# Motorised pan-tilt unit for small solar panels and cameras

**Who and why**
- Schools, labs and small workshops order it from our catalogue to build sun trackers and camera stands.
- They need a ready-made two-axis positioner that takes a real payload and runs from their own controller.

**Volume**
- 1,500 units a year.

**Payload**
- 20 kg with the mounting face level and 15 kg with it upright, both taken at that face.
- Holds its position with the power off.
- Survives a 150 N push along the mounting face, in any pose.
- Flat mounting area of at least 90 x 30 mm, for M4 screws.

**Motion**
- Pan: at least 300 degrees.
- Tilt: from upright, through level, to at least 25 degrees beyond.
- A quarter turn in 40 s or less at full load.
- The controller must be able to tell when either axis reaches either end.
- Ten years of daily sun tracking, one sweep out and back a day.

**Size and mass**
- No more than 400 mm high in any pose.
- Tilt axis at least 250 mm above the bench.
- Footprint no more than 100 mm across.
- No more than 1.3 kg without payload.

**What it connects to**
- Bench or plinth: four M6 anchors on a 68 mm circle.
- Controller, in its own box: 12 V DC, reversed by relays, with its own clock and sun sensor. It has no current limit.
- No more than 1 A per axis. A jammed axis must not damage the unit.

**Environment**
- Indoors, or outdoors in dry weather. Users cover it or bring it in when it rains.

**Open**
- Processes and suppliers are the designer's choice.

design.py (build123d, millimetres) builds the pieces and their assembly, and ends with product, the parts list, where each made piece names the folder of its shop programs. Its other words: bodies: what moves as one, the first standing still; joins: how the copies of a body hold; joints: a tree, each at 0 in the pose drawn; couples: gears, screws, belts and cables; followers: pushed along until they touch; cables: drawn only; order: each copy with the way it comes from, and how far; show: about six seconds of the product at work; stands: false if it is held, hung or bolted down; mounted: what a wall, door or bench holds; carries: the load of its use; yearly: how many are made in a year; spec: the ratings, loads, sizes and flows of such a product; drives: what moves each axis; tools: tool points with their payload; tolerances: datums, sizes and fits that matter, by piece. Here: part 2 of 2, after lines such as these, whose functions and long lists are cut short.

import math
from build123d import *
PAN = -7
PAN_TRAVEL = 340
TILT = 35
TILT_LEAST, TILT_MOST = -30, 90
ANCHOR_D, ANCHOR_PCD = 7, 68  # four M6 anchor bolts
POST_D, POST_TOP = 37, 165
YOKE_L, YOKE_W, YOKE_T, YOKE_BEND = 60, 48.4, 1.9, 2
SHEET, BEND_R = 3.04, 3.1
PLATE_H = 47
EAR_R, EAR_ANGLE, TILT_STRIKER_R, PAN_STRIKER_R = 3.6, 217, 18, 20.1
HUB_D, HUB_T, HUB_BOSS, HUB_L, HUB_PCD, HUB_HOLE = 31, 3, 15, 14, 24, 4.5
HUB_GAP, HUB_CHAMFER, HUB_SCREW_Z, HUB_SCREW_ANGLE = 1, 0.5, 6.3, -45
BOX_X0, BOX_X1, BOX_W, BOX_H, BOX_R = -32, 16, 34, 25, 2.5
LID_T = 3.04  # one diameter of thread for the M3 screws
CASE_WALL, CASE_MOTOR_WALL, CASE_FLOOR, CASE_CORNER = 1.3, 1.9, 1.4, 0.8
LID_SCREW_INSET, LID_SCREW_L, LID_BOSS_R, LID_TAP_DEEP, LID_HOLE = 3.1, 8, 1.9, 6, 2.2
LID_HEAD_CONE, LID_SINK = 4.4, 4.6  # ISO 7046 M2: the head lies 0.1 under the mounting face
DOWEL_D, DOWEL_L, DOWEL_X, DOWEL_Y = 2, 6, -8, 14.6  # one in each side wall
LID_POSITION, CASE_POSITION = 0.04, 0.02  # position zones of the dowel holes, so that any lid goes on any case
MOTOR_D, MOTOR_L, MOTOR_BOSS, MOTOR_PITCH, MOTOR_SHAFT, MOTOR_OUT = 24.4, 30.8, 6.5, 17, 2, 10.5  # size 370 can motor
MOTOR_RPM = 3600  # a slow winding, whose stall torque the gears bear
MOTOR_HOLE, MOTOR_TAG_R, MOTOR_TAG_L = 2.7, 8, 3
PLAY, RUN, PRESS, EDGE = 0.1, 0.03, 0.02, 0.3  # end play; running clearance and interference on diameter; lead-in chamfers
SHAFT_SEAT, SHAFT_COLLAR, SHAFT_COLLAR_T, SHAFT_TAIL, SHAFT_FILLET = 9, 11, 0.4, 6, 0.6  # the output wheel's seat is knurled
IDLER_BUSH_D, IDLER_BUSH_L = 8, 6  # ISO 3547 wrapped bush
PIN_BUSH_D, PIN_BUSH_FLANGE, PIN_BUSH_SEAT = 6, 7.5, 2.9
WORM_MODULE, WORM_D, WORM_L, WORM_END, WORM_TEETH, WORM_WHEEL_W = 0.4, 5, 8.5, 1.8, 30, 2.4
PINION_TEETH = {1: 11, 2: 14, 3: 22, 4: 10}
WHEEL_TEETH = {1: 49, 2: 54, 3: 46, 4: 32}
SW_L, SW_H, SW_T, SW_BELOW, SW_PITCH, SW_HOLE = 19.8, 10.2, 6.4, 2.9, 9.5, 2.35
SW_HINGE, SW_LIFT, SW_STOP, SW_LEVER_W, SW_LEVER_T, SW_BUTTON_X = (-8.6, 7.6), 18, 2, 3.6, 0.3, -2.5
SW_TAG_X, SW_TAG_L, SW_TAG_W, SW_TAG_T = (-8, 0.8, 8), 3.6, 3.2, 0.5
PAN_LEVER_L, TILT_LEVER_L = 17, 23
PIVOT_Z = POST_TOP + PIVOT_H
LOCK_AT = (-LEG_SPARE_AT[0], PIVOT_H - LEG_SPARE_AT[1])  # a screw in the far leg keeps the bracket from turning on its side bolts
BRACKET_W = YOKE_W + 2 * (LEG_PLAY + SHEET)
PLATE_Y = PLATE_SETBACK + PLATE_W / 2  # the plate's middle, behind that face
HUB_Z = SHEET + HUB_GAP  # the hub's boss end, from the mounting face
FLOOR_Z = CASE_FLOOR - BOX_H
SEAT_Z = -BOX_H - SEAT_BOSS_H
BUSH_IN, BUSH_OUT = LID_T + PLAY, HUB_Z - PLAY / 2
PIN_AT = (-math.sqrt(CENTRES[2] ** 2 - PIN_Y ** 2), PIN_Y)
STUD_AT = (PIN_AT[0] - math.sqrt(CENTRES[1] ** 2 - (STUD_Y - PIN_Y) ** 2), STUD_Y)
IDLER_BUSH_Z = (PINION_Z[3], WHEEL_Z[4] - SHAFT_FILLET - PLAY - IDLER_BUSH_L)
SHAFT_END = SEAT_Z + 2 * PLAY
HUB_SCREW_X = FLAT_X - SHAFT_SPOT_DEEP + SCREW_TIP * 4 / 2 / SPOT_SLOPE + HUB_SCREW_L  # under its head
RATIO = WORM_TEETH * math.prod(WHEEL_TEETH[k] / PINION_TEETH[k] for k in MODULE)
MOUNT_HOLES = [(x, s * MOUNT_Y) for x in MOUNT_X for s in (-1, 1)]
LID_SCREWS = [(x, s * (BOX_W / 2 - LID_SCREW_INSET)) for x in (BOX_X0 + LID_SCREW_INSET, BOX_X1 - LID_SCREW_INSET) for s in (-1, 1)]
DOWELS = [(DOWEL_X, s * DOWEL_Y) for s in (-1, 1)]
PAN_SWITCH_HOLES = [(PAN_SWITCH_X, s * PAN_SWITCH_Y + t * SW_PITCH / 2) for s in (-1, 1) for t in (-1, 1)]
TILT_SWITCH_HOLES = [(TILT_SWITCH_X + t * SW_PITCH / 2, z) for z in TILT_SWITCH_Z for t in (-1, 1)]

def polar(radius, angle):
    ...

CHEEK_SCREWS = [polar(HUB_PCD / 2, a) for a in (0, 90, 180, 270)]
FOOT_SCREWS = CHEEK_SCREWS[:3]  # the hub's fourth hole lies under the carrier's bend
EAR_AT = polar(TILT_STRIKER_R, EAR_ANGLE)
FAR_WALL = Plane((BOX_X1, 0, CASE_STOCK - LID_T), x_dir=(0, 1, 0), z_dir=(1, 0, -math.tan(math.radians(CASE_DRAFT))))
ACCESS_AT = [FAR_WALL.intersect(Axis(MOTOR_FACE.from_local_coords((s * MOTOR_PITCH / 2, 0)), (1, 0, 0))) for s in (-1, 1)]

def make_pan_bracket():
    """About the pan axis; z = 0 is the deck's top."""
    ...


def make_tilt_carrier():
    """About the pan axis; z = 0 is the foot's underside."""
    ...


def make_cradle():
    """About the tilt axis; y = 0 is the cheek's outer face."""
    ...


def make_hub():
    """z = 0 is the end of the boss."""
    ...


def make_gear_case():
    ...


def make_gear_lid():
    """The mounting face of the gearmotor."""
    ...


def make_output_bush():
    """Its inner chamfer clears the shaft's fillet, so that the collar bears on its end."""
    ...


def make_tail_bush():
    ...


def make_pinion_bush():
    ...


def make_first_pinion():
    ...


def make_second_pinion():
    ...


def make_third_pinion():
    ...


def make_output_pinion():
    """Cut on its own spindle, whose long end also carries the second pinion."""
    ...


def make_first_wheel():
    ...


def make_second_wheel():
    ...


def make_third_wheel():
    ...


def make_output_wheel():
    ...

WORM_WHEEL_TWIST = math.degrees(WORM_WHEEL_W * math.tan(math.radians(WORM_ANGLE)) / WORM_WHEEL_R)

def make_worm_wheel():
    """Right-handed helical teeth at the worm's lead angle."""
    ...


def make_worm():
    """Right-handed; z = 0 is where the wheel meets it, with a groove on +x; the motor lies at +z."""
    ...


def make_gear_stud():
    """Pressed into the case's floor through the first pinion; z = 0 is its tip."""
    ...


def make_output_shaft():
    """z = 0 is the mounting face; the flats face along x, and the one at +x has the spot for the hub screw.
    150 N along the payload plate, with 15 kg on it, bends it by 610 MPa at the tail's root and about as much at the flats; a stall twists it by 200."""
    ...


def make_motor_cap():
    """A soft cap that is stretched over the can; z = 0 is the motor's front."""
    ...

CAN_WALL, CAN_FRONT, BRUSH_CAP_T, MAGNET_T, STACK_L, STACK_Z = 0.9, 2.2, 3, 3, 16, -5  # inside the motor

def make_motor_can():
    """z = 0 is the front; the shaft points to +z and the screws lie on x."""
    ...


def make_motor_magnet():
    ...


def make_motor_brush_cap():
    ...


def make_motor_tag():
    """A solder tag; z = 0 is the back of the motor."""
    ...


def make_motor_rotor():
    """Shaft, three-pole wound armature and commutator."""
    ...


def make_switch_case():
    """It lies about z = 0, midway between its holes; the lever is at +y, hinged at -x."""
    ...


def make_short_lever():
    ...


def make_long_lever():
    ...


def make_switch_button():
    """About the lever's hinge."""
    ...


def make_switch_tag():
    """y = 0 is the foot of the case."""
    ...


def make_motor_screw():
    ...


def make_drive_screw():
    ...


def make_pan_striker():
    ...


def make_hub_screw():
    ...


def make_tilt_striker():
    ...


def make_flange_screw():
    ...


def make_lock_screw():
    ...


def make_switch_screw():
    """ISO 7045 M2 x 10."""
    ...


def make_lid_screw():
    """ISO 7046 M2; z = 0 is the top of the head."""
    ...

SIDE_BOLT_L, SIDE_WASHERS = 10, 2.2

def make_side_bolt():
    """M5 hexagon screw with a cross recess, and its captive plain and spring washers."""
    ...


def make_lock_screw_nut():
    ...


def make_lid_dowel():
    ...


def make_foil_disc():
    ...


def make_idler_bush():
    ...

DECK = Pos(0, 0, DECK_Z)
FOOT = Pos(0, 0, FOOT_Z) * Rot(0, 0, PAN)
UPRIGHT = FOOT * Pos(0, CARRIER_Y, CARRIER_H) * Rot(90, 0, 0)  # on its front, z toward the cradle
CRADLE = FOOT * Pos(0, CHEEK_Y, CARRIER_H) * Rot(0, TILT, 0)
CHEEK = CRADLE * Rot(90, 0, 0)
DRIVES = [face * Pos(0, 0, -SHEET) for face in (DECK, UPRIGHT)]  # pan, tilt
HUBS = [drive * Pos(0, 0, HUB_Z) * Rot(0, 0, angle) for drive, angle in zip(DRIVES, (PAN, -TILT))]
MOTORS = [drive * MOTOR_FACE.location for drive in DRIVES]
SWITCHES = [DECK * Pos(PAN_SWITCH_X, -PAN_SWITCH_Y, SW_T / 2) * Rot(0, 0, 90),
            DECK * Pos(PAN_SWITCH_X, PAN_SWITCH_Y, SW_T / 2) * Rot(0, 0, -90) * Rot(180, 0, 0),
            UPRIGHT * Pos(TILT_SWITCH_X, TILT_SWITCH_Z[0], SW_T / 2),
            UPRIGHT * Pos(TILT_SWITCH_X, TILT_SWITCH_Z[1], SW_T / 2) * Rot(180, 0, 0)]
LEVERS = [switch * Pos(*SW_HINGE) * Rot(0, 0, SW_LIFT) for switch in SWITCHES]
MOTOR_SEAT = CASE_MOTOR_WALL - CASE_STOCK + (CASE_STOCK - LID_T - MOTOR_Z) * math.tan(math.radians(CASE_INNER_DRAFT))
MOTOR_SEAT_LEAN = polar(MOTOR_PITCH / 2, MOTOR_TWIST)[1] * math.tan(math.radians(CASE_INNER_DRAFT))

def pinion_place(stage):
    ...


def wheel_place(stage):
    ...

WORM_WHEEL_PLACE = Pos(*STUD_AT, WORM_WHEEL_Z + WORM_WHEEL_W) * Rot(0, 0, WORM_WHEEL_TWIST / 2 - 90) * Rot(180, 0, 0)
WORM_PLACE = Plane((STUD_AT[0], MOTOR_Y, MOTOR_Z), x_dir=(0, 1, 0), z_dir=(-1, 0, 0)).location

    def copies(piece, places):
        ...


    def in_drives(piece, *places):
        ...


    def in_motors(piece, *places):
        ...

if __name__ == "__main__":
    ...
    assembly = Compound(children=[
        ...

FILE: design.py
        DECK * make_pan_bracket(),  # Pan bracket-1
        *copies(make_side_bolt(), [Pos(0, s * BRACKET_W / 2, PIVOT_Z) * Rot(-s * 90, 0, 0) for s in (-1, 1)]),  # Side bolt
        Pos(LOCK_AT[0], YOKE_W / 2 - YOKE_T, POST_TOP + LOCK_AT[1]) * Rot(90, 0, 0) * make_lock_screw_nut(),  # Lock screw nut-1
        Pos(LOCK_AT[0], BRACKET_W / 2, POST_TOP + LOCK_AT[1]) * Rot(-90, 0, 0) * make_lock_screw(),  # Lock screw-1
        FOOT * make_tilt_carrier(),  # Tilt carrier-1
        CRADLE * make_cradle(),  # Cradle-1
        *copies(make_hub(), HUBS),  # Hub
        *copies(make_hub_screw(), [hub * Rot(0, 0, HUB_SCREW_ANGLE) * Pos(HUB_SCREW_X, 0, HUB_SCREW_Z) * Rot(0, 90, 0) for hub in HUBS]),  # Hub screw
        *copies(make_flange_screw(), [hub * Pos(x, y, HUB_L - HUB_T) * Rot(180, 0, 0) for hub, holes in zip(HUBS, (FOOT_SCREWS, CHEEK_SCREWS)) for x, y in holes]),  # Flange screw
        FOOT * Pos(-PAN_STRIKER_R, 0, SHEET) * make_pan_striker(),  # Pan striker-1
        CHEEK * Pos(*EAR_AT) * make_tilt_striker(),  # Tilt striker-1
        *in_drives(make_drive_screw(), *[Pos(x, y, SHEET) for x, y in MOUNT_HOLES]),  # Drive screw
        *in_drives(make_gear_case(), Location()),  # Gear case
        *in_drives(make_gear_lid(), Location()),  # Gear lid
        *in_drives(make_lid_screw(), *[Pos(x, y, (LID_HEAD_CONE - LID_SINK) / 2) for x, y in LID_SCREWS]),  # Lid screw
        *in_drives(make_foil_disc(), *[Plane(point, z_dir=FAR_WALL.z_dir).location for point in ACCESS_AT]),  # Foil disc
        *in_drives(make_lid_dowel(), *[Pos(x, y, -PLAY - DOWEL_L) for x, y in DOWELS]),  # Lid dowel
        *in_drives(make_pinion_bush(), Pos(*PIN_AT, FLOOR_Z - PIN_BUSH_SEAT), Pos(*PIN_AT, PIN_BUSH_SEAT - LID_T) * Rot(180, 0, 0)),  # Pinion bush
        *in_drives(make_idler_bush(), *[Pos(0, 0, z) for z in IDLER_BUSH_Z]),  # Idler bush
        *in_drives(make_gear_stud(), Pos(*STUD_AT, SHAFT_END)),  # Gear stud
        *in_drives(make_output_bush(), Pos(0, 0, -BUSH_IN)),  # Output bush
        *in_drives(make_tail_bush(), Pos(0, 0, SEAT_Z)),  # Tail bush
        *in_drives(make_worm(), WORM_PLACE),  # Worm
        *in_drives(make_worm_wheel(), WORM_WHEEL_PLACE),  # Worm wheel
        *in_drives(make_first_pinion(), pinion_place(1)),  # First pinion
        *in_drives(make_first_wheel(), wheel_place(1)),  # First wheel
        *in_drives(make_second_pinion(), pinion_place(2)),  # Second pinion
        *in_drives(make_second_wheel(), wheel_place(2)),  # Second wheel
        *in_drives(make_third_pinion(), pinion_place(3)),  # Third pinion
        *in_drives(make_third_wheel(), wheel_place(3)),  # Third wheel
        *in_drives(make_output_pinion(), pinion_place(4)),  # Output pinion
        *in_drives(make_output_wheel(), wheel_place(4)),  # Output wheel
        *copies(make_output_shaft(), [hub * Pos(0, 0, -HUB_Z) * Rot(0, 0, HUB_SCREW_ANGLE) for hub in HUBS]),  # Output shaft
        *in_motors(make_motor_can(), Location()),  # Motor can
        *in_motors(make_motor_magnet(), Rot(0, 0, 25), Rot(0, 0, 205)),  # Motor magnet
        *in_motors(make_motor_brush_cap(), Location()),  # Motor brush cap
        *in_motors(make_motor_tag(), Pos(0, MOTOR_TAG_R, -MOTOR_L), Pos(0, -MOTOR_TAG_R, -MOTOR_L)),  # Motor tag
        *in_motors(make_motor_rotor(), Location()),  # Motor rotor
        *in_motors(make_motor_screw(), *[Pos(s * MOTOR_PITCH / 2, 0, MOTOR_SEAT - s * MOTOR_SEAT_LEAN + PRESS) for s in (-1, 1)]),  # Motor screw
        *in_motors(make_motor_cap(), Location()),  # Motor cap
        *copies(make_switch_case(), SWITCHES),  # Switch case
        *copies(make_switch_tag(), [switch * Pos(x, -SW_BELOW) for switch in SWITCHES for x in SW_TAG_X]),  # Switch tag
        *copies(make_switch_button(), LEVERS),  # Switch button
        *copies(make_short_lever(), LEVERS[:2]),  # Short lever
        *copies(make_long_lever(), LEVERS[2:]),  # Long lever
        *copies(make_switch_screw(), [face * Pos(x, y, SW_T) for face, holes in ((DECK, PAN_SWITCH_HOLES), (UPRIGHT, TILT_SWITCH_HOLES)) for x, y in holes]),  # Switch screw
    ])


# ================================================================ Product
def at(place, x=0, y=0, z=0):
    return [round(v, 4) for v in (place * Pos(x, y, z)).position]


def way(place, x=0, y=0, z=1):
    return [round(v, 6) for v in (place * Pos(x, y, z)).position - place.position]


def of(n, *names, each=1):
    """The copies of these pieces in the nth drive or switch."""
    return [f"{name}-{(n - 1) * each + k + 1}" for name in names for k in range(each)]


def made(name, material, finish, **more):
    return {name: {"folder": name.lower().replace(" ", "_"), "material": material, "finish": finish, **more}}


def thread(male, d, pitch, start, end):
    return {"male": male, "d": d, "pitch": pitch, "from": list(start), "to": list(end)}


WHITE, RED = "#f3f1ea paint", "#d8203c"
GEAR_STEEL, CASE_STEEL = "alloy steel 42CrMo4", "case-hardening steel 16MnCr5"
MOTOR = f"brushed DC motor 370, 12 V {MOTOR_RPM} rpm, 0.3 A loaded, 0.48 A and 13 mN m stalled, PTC protector in the brush cap, knurled shaft"
RATED, PEAK = 7, 12.5  # N m at each joint
SWITCH = f"lever microswitch KW12, changeover, 5 A 250 V, short solder tags, lever of {PAN_LEVER_L} or {TILT_LEVER_L} mm"
AXES = {1: ("pan", "stand", "head"), 2: ("tilt", "head", "cradle")}  # drive: its joint, the body that carries it, the body that it turns
STAGES = {1: "First", 2: "Second", 3: "Third", 4: "Output"}
PAIRS = {1: ("First pinion", "Worm wheel"), 2: ("Second pinion", "First wheel"), 3: ("Third pinion", "Second wheel"), 4: ("Output pinion", "Third wheel")}
LIMITS = {1: ("pan limit left", "stand", "Short lever-1", "Pan striker-1"), 2: ("pan limit right", "stand", "Short lever-2", "Pan striker-1"),
          3: ("tilt limit low", "head", "Long lever-1", "Tilt striker-1"), 4: ("tilt limit high", "head", "Long lever-2", "Tilt striker-1")}


def drive_fixed(n):
    return [*of(n, "Gear case", "Gear lid", "Gear stud", "Output bush", "Tail bush", "Motor can", "Motor brush cap", "Motor cap"),
            *of(n, "Lid dowel", "Pinion bush", "Foil disc", "Motor magnet", "Motor tag", "Motor screw", each=2), *of(n, "Lid screw", "Drive screw", each=4)]


def switch_fixed(n):
    return [*of(n, "Switch case"), *of(n, "Switch tag", each=3)]


def drive_steps(n):
    """The gearmotor is built with its open side up, on a fixture whose sprung pins rise through the three seats in the floor:
    they centre each loose gear until its axle pushes them back. To change a motor, the lid comes off and the three upper gears lift out."""
    axis, drive = AXES[n][0], DRIVES[n - 1]
    up, down, ahead, back = way(drive), way(drive, z=-1), way(drive, 1, 0, 0), way(drive, -1, 0, 0)

    def put(names, source=up, travel=30, **more):
        return {"put": names, "from": source, "travel": travel, **more}

    def pressed(name, first, second, source, *more):
        return {"group": f"{axis} {name}", "steps": [{"put": first}, put(of(n, second), source), *more]}

    motor = [*of(n, "Motor can", "Motor brush cap", "Motor rotor"), *of(n, "Motor magnet", "Motor tag", each=2)]
    (deep_screw, high_screw), (floor_bush, lid_bush), (low_bush, high_bush) = (of(n, name, each=2) for name in ("Motor screw", "Pinion bush", "Idler bush"))
    screw_path = [way(drive, 6, 0, 0), way(drive, z=25)]
    bushed = {3: [put([low_bush], down), put([high_bush])]}
    return {"group": f"{axis} drive", "steps": [
        {"put": of(n, "Gear case")}, put([floor_bush, *of(n, "Tail bush"), *of(n, "Lid dowel", each=2)]),
        pressed("motor", motor, "Worm", ahead), put([f"@{axis} motor"], back),
        {"put": [deep_screw], "path": screw_path},
        *[pressed(f"gear {k}", of(n, PAIRS[k][0]), PAIRS[k][1], up if k == 1 else down, *bushed.get(k, [])) for k in PAIRS],
        {"put": [f"@{axis} gear 2"], "path": [way(drive, 6.5, 2, 0), way(drive, z=25)]},  # slides in under the worm
        put([f"@{axis} gear 1"], lead=360 * WORM_WHEEL_W / WORM_WHEEL_TWIST, at=at(drive, *STUD_AT)),
        {"put": [high_screw], "path": screw_path},  # its head overhangs the worm wheel
        put(of(n, "Foil disc", each=2), ahead, 10),
        put(of(n, "Gear stud")), put([f"@{axis} gear 3"]), put([f"@{axis} gear 4"]),
        pressed("output", of(n, "Output shaft"), "Output wheel", down), put([f"@{axis} output"]),
        pressed("lid", of(n, "Gear lid"), "Output bush", up, put([lid_bush], down)), put([f"@{axis} lid"], travel=45),
        put(of(n, "Lid screw", each=4), travel=25),
        put(of(n, "Motor cap"), back, 40)]}


def switch_steps(numbers, face):
    return [step for n in numbers for step in ({"put": [*switch_fixed(n), LIMITS[n][2], *of(n, "Switch button")], "from": way(face), "travel": 25},
                                               {"put": of(n, "Switch screw", each=2), "from": way(face), "travel": 25})]


def hub_steps(n, screws):
    return [{"put": of(n, "Hub"), "from": way(HUBS[n - 1], z=-1), "travel": 60}, {"put": [f"Flange screw-{k}" for k in screws], "from": way(HUBS[n - 1], z=-1), "travel": 60}]


def hub_screw_step(n):
    return {"put": of(n, "Hub screw"), "from": way(HUBS[n - 1], *polar(1, HUB_SCREW_ANGLE), 0), "travel": 70}


def lead(n, side, colour, frame, points):
    """A motor lead: from its tag, then hanging free through these points."""
    body, motor = AXES[n][1], MOTORS[n - 1]
    return {"d": 1.6, "finish": f"{colour} plastic", "through": [[body, at(motor, 0, side * MOTOR_TAG_R, 1 - MOTOR_L - MOTOR_TAG_L), way(motor, z=-1)],
                                                                *[[body, at(frame, *p)] for p in points]]}


product = {
    "name": "Dual-axis pan-tilt unit",
    "yearly": 1500,
    "pieces": {
        **made("Base", "aluminium 5052-H32", WHITE, set=True),
        **made("Post", "aluminium 6063-T6", WHITE, set=True),
        **made("Post head", "aluminium 5052-H32", WHITE),
        **made("Pan bracket", "mild steel S235", WHITE),
        **made("Tilt carrier", "mild steel S235", WHITE),
        **made("Cradle", "mild steel S235", WHITE),
        **made("Hub", "free-cutting steel 11SMnPb30", "nickel"),
        **made("Gear case", "zinc", "zinc alloy"),
        **made("Gear lid", "steel DC01", "zinc steel"),
        **made("Output bush", "phosphor bronze", "bronze"),
        **made("Tail bush", "phosphor bronze", "bronze"),
        **made("Pinion bush", "phosphor bronze", "bronze"),
        **made("Gear stud", GEAR_STEEL, "steel"),
        **made("Worm", GEAR_STEEL, "steel"),
        **made("Worm wheel", "brass C360", "brass"),
        **made("First pinion", GEAR_STEEL, "steel"),  # these two run in grease on hardened and ground axles
        **made("Second pinion", GEAR_STEEL, "steel"),
        **made("Third pinion", CASE_STEEL, "steel"),
        **made("Output pinion", CASE_STEEL, "steel"),
        **made("First wheel", GEAR_STEEL, "steel"),
        **made("Second wheel", GEAR_STEEL, "steel"),
        **made("Third wheel", CASE_STEEL, "steel"),
        **made("Output wheel", CASE_STEEL, "steel"),
        **made("Output shaft", GEAR_STEEL, "steel"),
        **made("Motor cap", "TPE", "#1d1d1f plastic"),
        "Motor can": {"bought": MOTOR, "material": "steel", "finish": "nickel", "grams": 20,
                      "threads": [thread(False, 2.5, 0.45, (s * MOTOR_PITCH / 2, 0, 0), (s * MOTOR_PITCH / 2, 0, -CAN_FRONT)) for s in (-1, 1)]},
        "Motor magnet": {"bought": MOTOR, "material": "ferrite", "finish": "dark grey plastic", "grams": 5.5},
        "Motor brush cap": {"bought": MOTOR, "material": "PA6-GF30", "finish": "black plastic", "grams": 2},
        "Motor tag": {"bought": MOTOR, "material": "brass", "finish": "tin", "grams": 0.02},
        "Motor rotor": {"bought": MOTOR, "material": "steel", "finish": "steel", "grams": 19},
        "Switch case": {"bought": SWITCH, "material": "pbt", "finish": "#26262a plastic", "grams": 1.3},
        "Switch tag": {"bought": SWITCH, "material": "brass", "finish": "silver-plated", "grams": 0.03},
        "Switch button": {"bought": SWITCH, "material": "pbt", "finish": "red plastic", "grams": 0.03},
        "Short lever": {"bought": SWITCH, "material": "stainless steel 301", "finish": "stainless steel", "grams": 0.15},
        "Long lever": {"bought": SWITCH, "material": "stainless steel 301", "finish": "stainless steel", "grams": 0.2},
        "Side bolt": {"bought": f"hexagon head screw M5 x {SIDE_BOLT_L} with cross recess and captive washers, class 8.8", "material": "steel", "finish": "zinc steel", "grams": 3.7,
                      "threads": [thread(True, 5, 0.8, (0, 0, 0), (0, 0, SIDE_WASHERS - SIDE_BOLT_L))]},
        "Lid screw": {"bought": f"countersunk screw ISO 7046 M2 x {LID_SCREW_L}, cross recess", "material": "steel", "finish": "zinc steel", "grams": 0.2,
                      "threads": [thread(True, 2, 0.4, (0, 0, (2 - LID_HEAD_CONE) / 2), (0, 0, -LID_SCREW_L))]},
        "Idler bush": {"bought": f"wrapped composite bush {SHAFT_TAIL} x {IDLER_BUSH_D} x {IDLER_BUSH_L}", "material": "mild steel strip with sintered bronze and PTFE lining", "finish": "tin-plated steel", "grams": 1.0},
        "Foil disc": {"bought": "self-adhesive aluminium foil disc 6 mm", "material": "aluminium", "finish": "aluminium", "grams": 0.008},
        "Lid dowel": {"bought": "ISO2338 2x6"},
        "Clinch nut": {"bought": "CLINCH M5"},
        "Lock screw nut": {"bought": "CLINCH M4"},
        "Lock screw": {"bought": "ISO7380 M4x8", "finish": "stainless steel"},
        "Motor screw": {"bought": "ISO4762 M2.5x4"},
        "Drive screw": {"bought": "ISO4762 M3x6", "finish": "stainless steel"},
        "Flange screw": {"bought": "ISO7380 M4x6", "finish": "stainless steel"},
        "Switch screw": {"bought": "ISO7045 M2x10", "finish": "stainless steel"},
        "Hub screw": {"bought": "ISO4762 M4x6", "finish": "blackened steel"},
        "Pan striker": {"bought": "ISO4762 M3x16", "finish": "blackened steel"},
        "Tilt striker": {"bought": "ISO4762 M4x16", "finish": "blackened steel"},
    },
    "bodies": {
        "stand": ["Base-1"],
        "head": ["Tilt carrier-1", "Pan striker-1", *of(1, "Hub", "Hub screw", "Output shaft", "Output wheel"), *of(1, "Flange screw", each=3),
                 *drive_fixed(2), *switch_fixed(3), *switch_fixed(4), *of(2, "Switch screw", each=4)],
        "cradle": ["Cradle-1", "Tilt striker-1", *of(2, "Hub", "Hub screw", "Output shaft", "Output wheel"), *[f"Flange screw-{k}" for k in (4, 5, 6, 7)]],
        **{f"{AXES[n][0]} gear {k}": of(n, *PAIRS[k]) + (of(n, "Idler bush", each=2) if k == 3 else []) for n in AXES for k in PAIRS},
        **{f"{AXES[n][0]} rotor": of(n, "Motor rotor", "Worm") for n in AXES},
        **{name: [lever, *of(n, "Switch button")] for n, (name, _, lever, _) in LIMITS.items()},
    },
    # All screws but those of the switches are set with thread locker, and the gear cases are packed with grease; neither is listed
    "joins": [
        ["Base-1", "Post-1", "stake"],
        ["Base-1", "Post-1", "weld"],  # TIG fillet round the tube's end, inside the bell mouth
        ["Post head-1", "Post-1", "weld"],  # TIG fillet under the head
        *[[nut, "Post head-1", "press"] for nut in ("Clinch nut-1", "Clinch nut-2", "Lock screw nut-1")],
        *[[*of(n, *pair), "press"] for n in AXES for pair in (
            *PAIRS.values(), ("Output shaft", "Output wheel"), ("Motor rotor", "Worm"), ("Output bush", "Gear lid"), ("Tail bush", "Gear case"),
            ("Gear stud", "Gear case"), ("Motor can", "Motor cap"))],
        *[[bush_copy, seat, "press"] for n in AXES for bush_copy, seat in zip(
            of(n, "Pinion bush", "Idler bush", each=2), of(n, "Gear case", "Gear lid", "Third pinion", "Third pinion"))],
        *[[dowel, *of(n, "Gear case"), "press"] for n in AXES for dowel in of(n, "Lid dowel", each=2)],
        *[[disc, *of(n, "Gear case"), "glue"] for n in AXES for disc in of(n, "Foil disc", each=2)],
    ],
    "joints": [
        {"name": "pan", "type": "hinge", "on": "stand", "moves": "head", "at": at(DRIVES[0]), "axis": way(DRIVES[0]), "range": [-PAN_TRAVEL / 2 - PAN, PAN_TRAVEL / 2 - PAN]},
        {"name": "tilt", "type": "hinge", "on": "head", "moves": "cradle", "at": at(DRIVES[1]), "axis": way(DRIVES[1]), "range": [TILT - TILT_MOST, TILT - TILT_LEAST]},
        *[{"name": f"{axis} gear {k}", "type": "hinge", "on": on, "moves": f"{axis} gear {k}", "at": (DRIVES[n - 1] * pinion_place(k)).position, "axis": way(DRIVES[n - 1])}
          for n, (axis, on, _) in AXES.items() for k in PAIRS],
        *[{"name": f"{axis} rotor", "type": "hinge", "on": on, "moves": f"{axis} rotor", "at": at(MOTORS[n - 1]), "axis": way(MOTORS[n - 1])} for n, (axis, on, _) in AXES.items()],
        *[{"name": name, "type": "hinge", "on": on, "moves": name, "at": at(LEVERS[n - 1]), "axis": way(LEVERS[n - 1], z=-1), "range": [0, SW_LIFT - SW_STOP]}
          for n, (name, on, _, _) in LIMITS.items()],
    ],
    "couples": [
        *[{"follows": f"{axis} gear {k}", "drive": axis if k == 4 else f"{axis} gear {k + 1}", "ratio": -WHEEL_TEETH[k] / PINION_TEETH[k],
           "between": of(n, f"{STAGES[k]} pinion", f"{STAGES[k]} wheel")} for n, (axis, _, _) in AXES.items() for k in (4, 3, 2, 1)],
        *[{"follows": f"{axis} rotor", "drive": f"{axis} gear 1", "ratio": -WORM_TEETH, "between": of(n, "Worm", "Worm wheel")} for n, (axis, _, _) in AXES.items()],
    ],
    "followers": [{"joint": name, "between": [lever, striker], "toward": -1} for name, _, lever, striker in LIMITS.values()],
    # Unloaded, each joint makes 1 rpm. The peak is the motor's stall: 13 mN m through the gears at 28% efficiency, which teeth, shaft and hub bear.
    # The rated torque takes 0.28 A, 2 W in the winding, at about half speed. Unpowered, the worm holds the payload.
    "drives": [{"joint": axis, "by": of(n, "Motor can", "Motor rotor"), "rated": RATED, "peak": PEAK, "speed": round(MOTOR_RPM * 6 / RATIO, 1), "brake": False}
               for n, (axis, _, _) in AXES.items()],
    # 15 kg at the plate's face takes the rated torque with the plate upright; 20 kg is for the plate level. Further out, the mass falls in step: 9.5 kg at 25 above it.
    # Payload envelope: what reaches over 35 past the plate's lower end stands on rails 25 high, or is tilted to 70 at most; either leaves 6 or more to the pan motor.
    # Its M4 screws end within 1 of the plate's underside.
    "tools": [{"on": "Cradle-1", "at": at(CRADLE, 0, PLATE_Y, PLATE_H), "payload_kg": 15}],
    "carries": [{"on": ["Cradle-1"], "newtons": 200}],
    # Supply: 12 V DC from the reversing relays of the tracker's controller, which has a box of its own.
    # Each motor's 25 ohm winding limits it to 0.48 A, so the relays need no current limit; its PTC protector cuts a lasting stall.
    # Pan motor: pan relay pair, by its red and black lead. Tilt motor: tilt relay pair, likewise.
    # The four limit switches have bare tags here; they must be delivered in series with the motors, with diodes, and with each free contact led out.
    # Their wires leave the tags' eyes sideways, to the tie holes in deck and carrier. They must be wired before use, as the unit has no hard stops. It has no board, encoder, brake, stop button or fan.
    "cables": [
        lead(1, 1, RED, DECK, [(-73, -5, -22), (-76, -4, -41), (-72, -4, -65), (-62, -4, -86), (-61, -4, -110), (-62, -4, -129), (-59, -4, -170)]),
        lead(1, -1, "black", DECK, [(-73, 2, -39), (-73, 2, -60), (-66, 2, -82), (-62, 2, -108), (-61, 2, -137), (-62, 2, -160), (-66, 2, -179)]),
        lead(2, 1, RED, Rot(0, 0, PAN), [(-76, -3, 273), (-78, -3, 259), (-76, -3, 248), (-85, -3, 231), (-105, -3, 209), (-127, -3, 180), (-142, -3, 156), (-147, -3, 126)]),
        lead(2, -1, "black", Rot(0, 0, PAN), [(-75, 9, 285), (-88, 9, 266), (-97, 9, 248), (-107, 9, 218), (-114, 9, 201), (-132, 9, 177), (-152, 9, 158), (-170, 9, 143),
                                              (-188, 9, 137)]),
    ],
    "order": [
        {"put": ["Post-1"]},
        {"put": ["Post head-1"], "from": [0, 0, 1], "travel": 20},
        {"put": ["Base-1"], "from": [0, 0, -1], "travel": 20},
        {"put": ["Clinch nut-1"], "from": [0, 1, 0], "travel": 10},
        {"put": ["Clinch nut-2", "Lock screw nut-1"], "from": [0, -1, 0], "travel": 10},
        {"group": "pan unit", "steps": [
            {"put": ["Pan bracket-1"]},
            drive_steps(1), {"put": ["@pan drive"], "from": [0, 0, -1], "travel": 65},
            {"put": of(1, "Drive screw", each=4), "from": [0, 0, 1], "travel": 20},
            *switch_steps((1, 2), DECK)]},
        {"put": ["@pan unit"], "from": [0, 0, 1], "travel": 45},
        {"put": ["Side bolt-1"], "from": [0, -1, 0], "travel": 15},
        {"put": ["Side bolt-2", "Lock screw-1"], "from": [0, 1, 0], "travel": 15},
        {"group": "tilt unit", "steps": [
            {"put": ["Tilt carrier-1"]},
            *hub_steps(1, (1, 2, 3)),
            {"put": ["Pan striker-1"], "from": [0, 0, 1], "travel": 80},
            drive_steps(2), {"put": ["@tilt drive"], "from": way(UPRIGHT, z=-1), "travel": 45},
            {"put": of(2, "Drive screw", each=4), "from": way(UPRIGHT), "travel": 20},
            *switch_steps((3, 4), UPRIGHT),
            {"group": "cradle", "steps": [{"put": ["Cradle-1"]}, *hub_steps(2, (4, 5, 6, 7)), {"put": ["Tilt striker-1"], "from": way(CHEEK), "travel": 20}]},
            {"put": ["@cradle"], "from": way(CHEEK), "travel": 65},
            hub_screw_step(2)]},
        {"put": ["@tilt unit"], "from": [0, 0, 1], "travel": 20},
        hub_screw_step(1),
    ],
    "show": [
        {"move": {"pan": -PAN_TRAVEL / 2 - PAN, "tilt": TILT - 70}, "seconds": 1.5},
        {"move": {"pan": -PAN, "tilt": TILT - 20}, "seconds": 1.5},
        {"move": {"pan": PAN_TRAVEL / 2 - PAN, "tilt": TILT - 70}, "seconds": 1.5},
        {"move": {"pan": 0, "tilt": TILT - TILT_LEAST}, "seconds": 1.5},
        {"move": {"tilt": 0}, "seconds": 0.8},
    ],
    # The lid is reamed through hardened jig bushes, and the case in one set-up.
    "tolerances": {
        "Gear lid": {"datums": [[DOWEL_X, 0, -LID_T], [0, 0, -LID_T / 2]],
                     "features": [{"at": [x, y, -LID_T / 2], "size": "H7", "position": LID_POSITION} for x, y in DOWELS]},
        "Gear case": {"datums": [[DOWEL_X, (BOX_W - CASE_WALL) / 2, -LID_T], [0, 0, -BOX_H]],
                      "features": [{"at": [x, y, -LID_T - DOWEL_D / 2], "size": "H7", "position": CASE_POSITION} for x, y in DOWELS]}},
    "stands": False,
    "mounted": ["Base-1"],
    "spec": {"grams": 1105,
             "volts": 12, "mates": [["Base-1", f"PCD {ANCHOR_PCD}"]],
             "loads": [{"joint": "pan", "newton_metres": RATED}, {"joint": "tilt", "newton_metres": RATED},
                       {"on": "Cradle-1", "newtons": 200, "way": way(CRADLE, z=-1), "at": at(CRADLE, 0, PLATE_Y, PLATE_H)},
                       {"on": "Cradle-1", "newtons": 150, "way": way(CRADLE, 1, 0, 0), "at": at(CRADLE, 0, PLATE_Y, PLATE_H)}]},
}
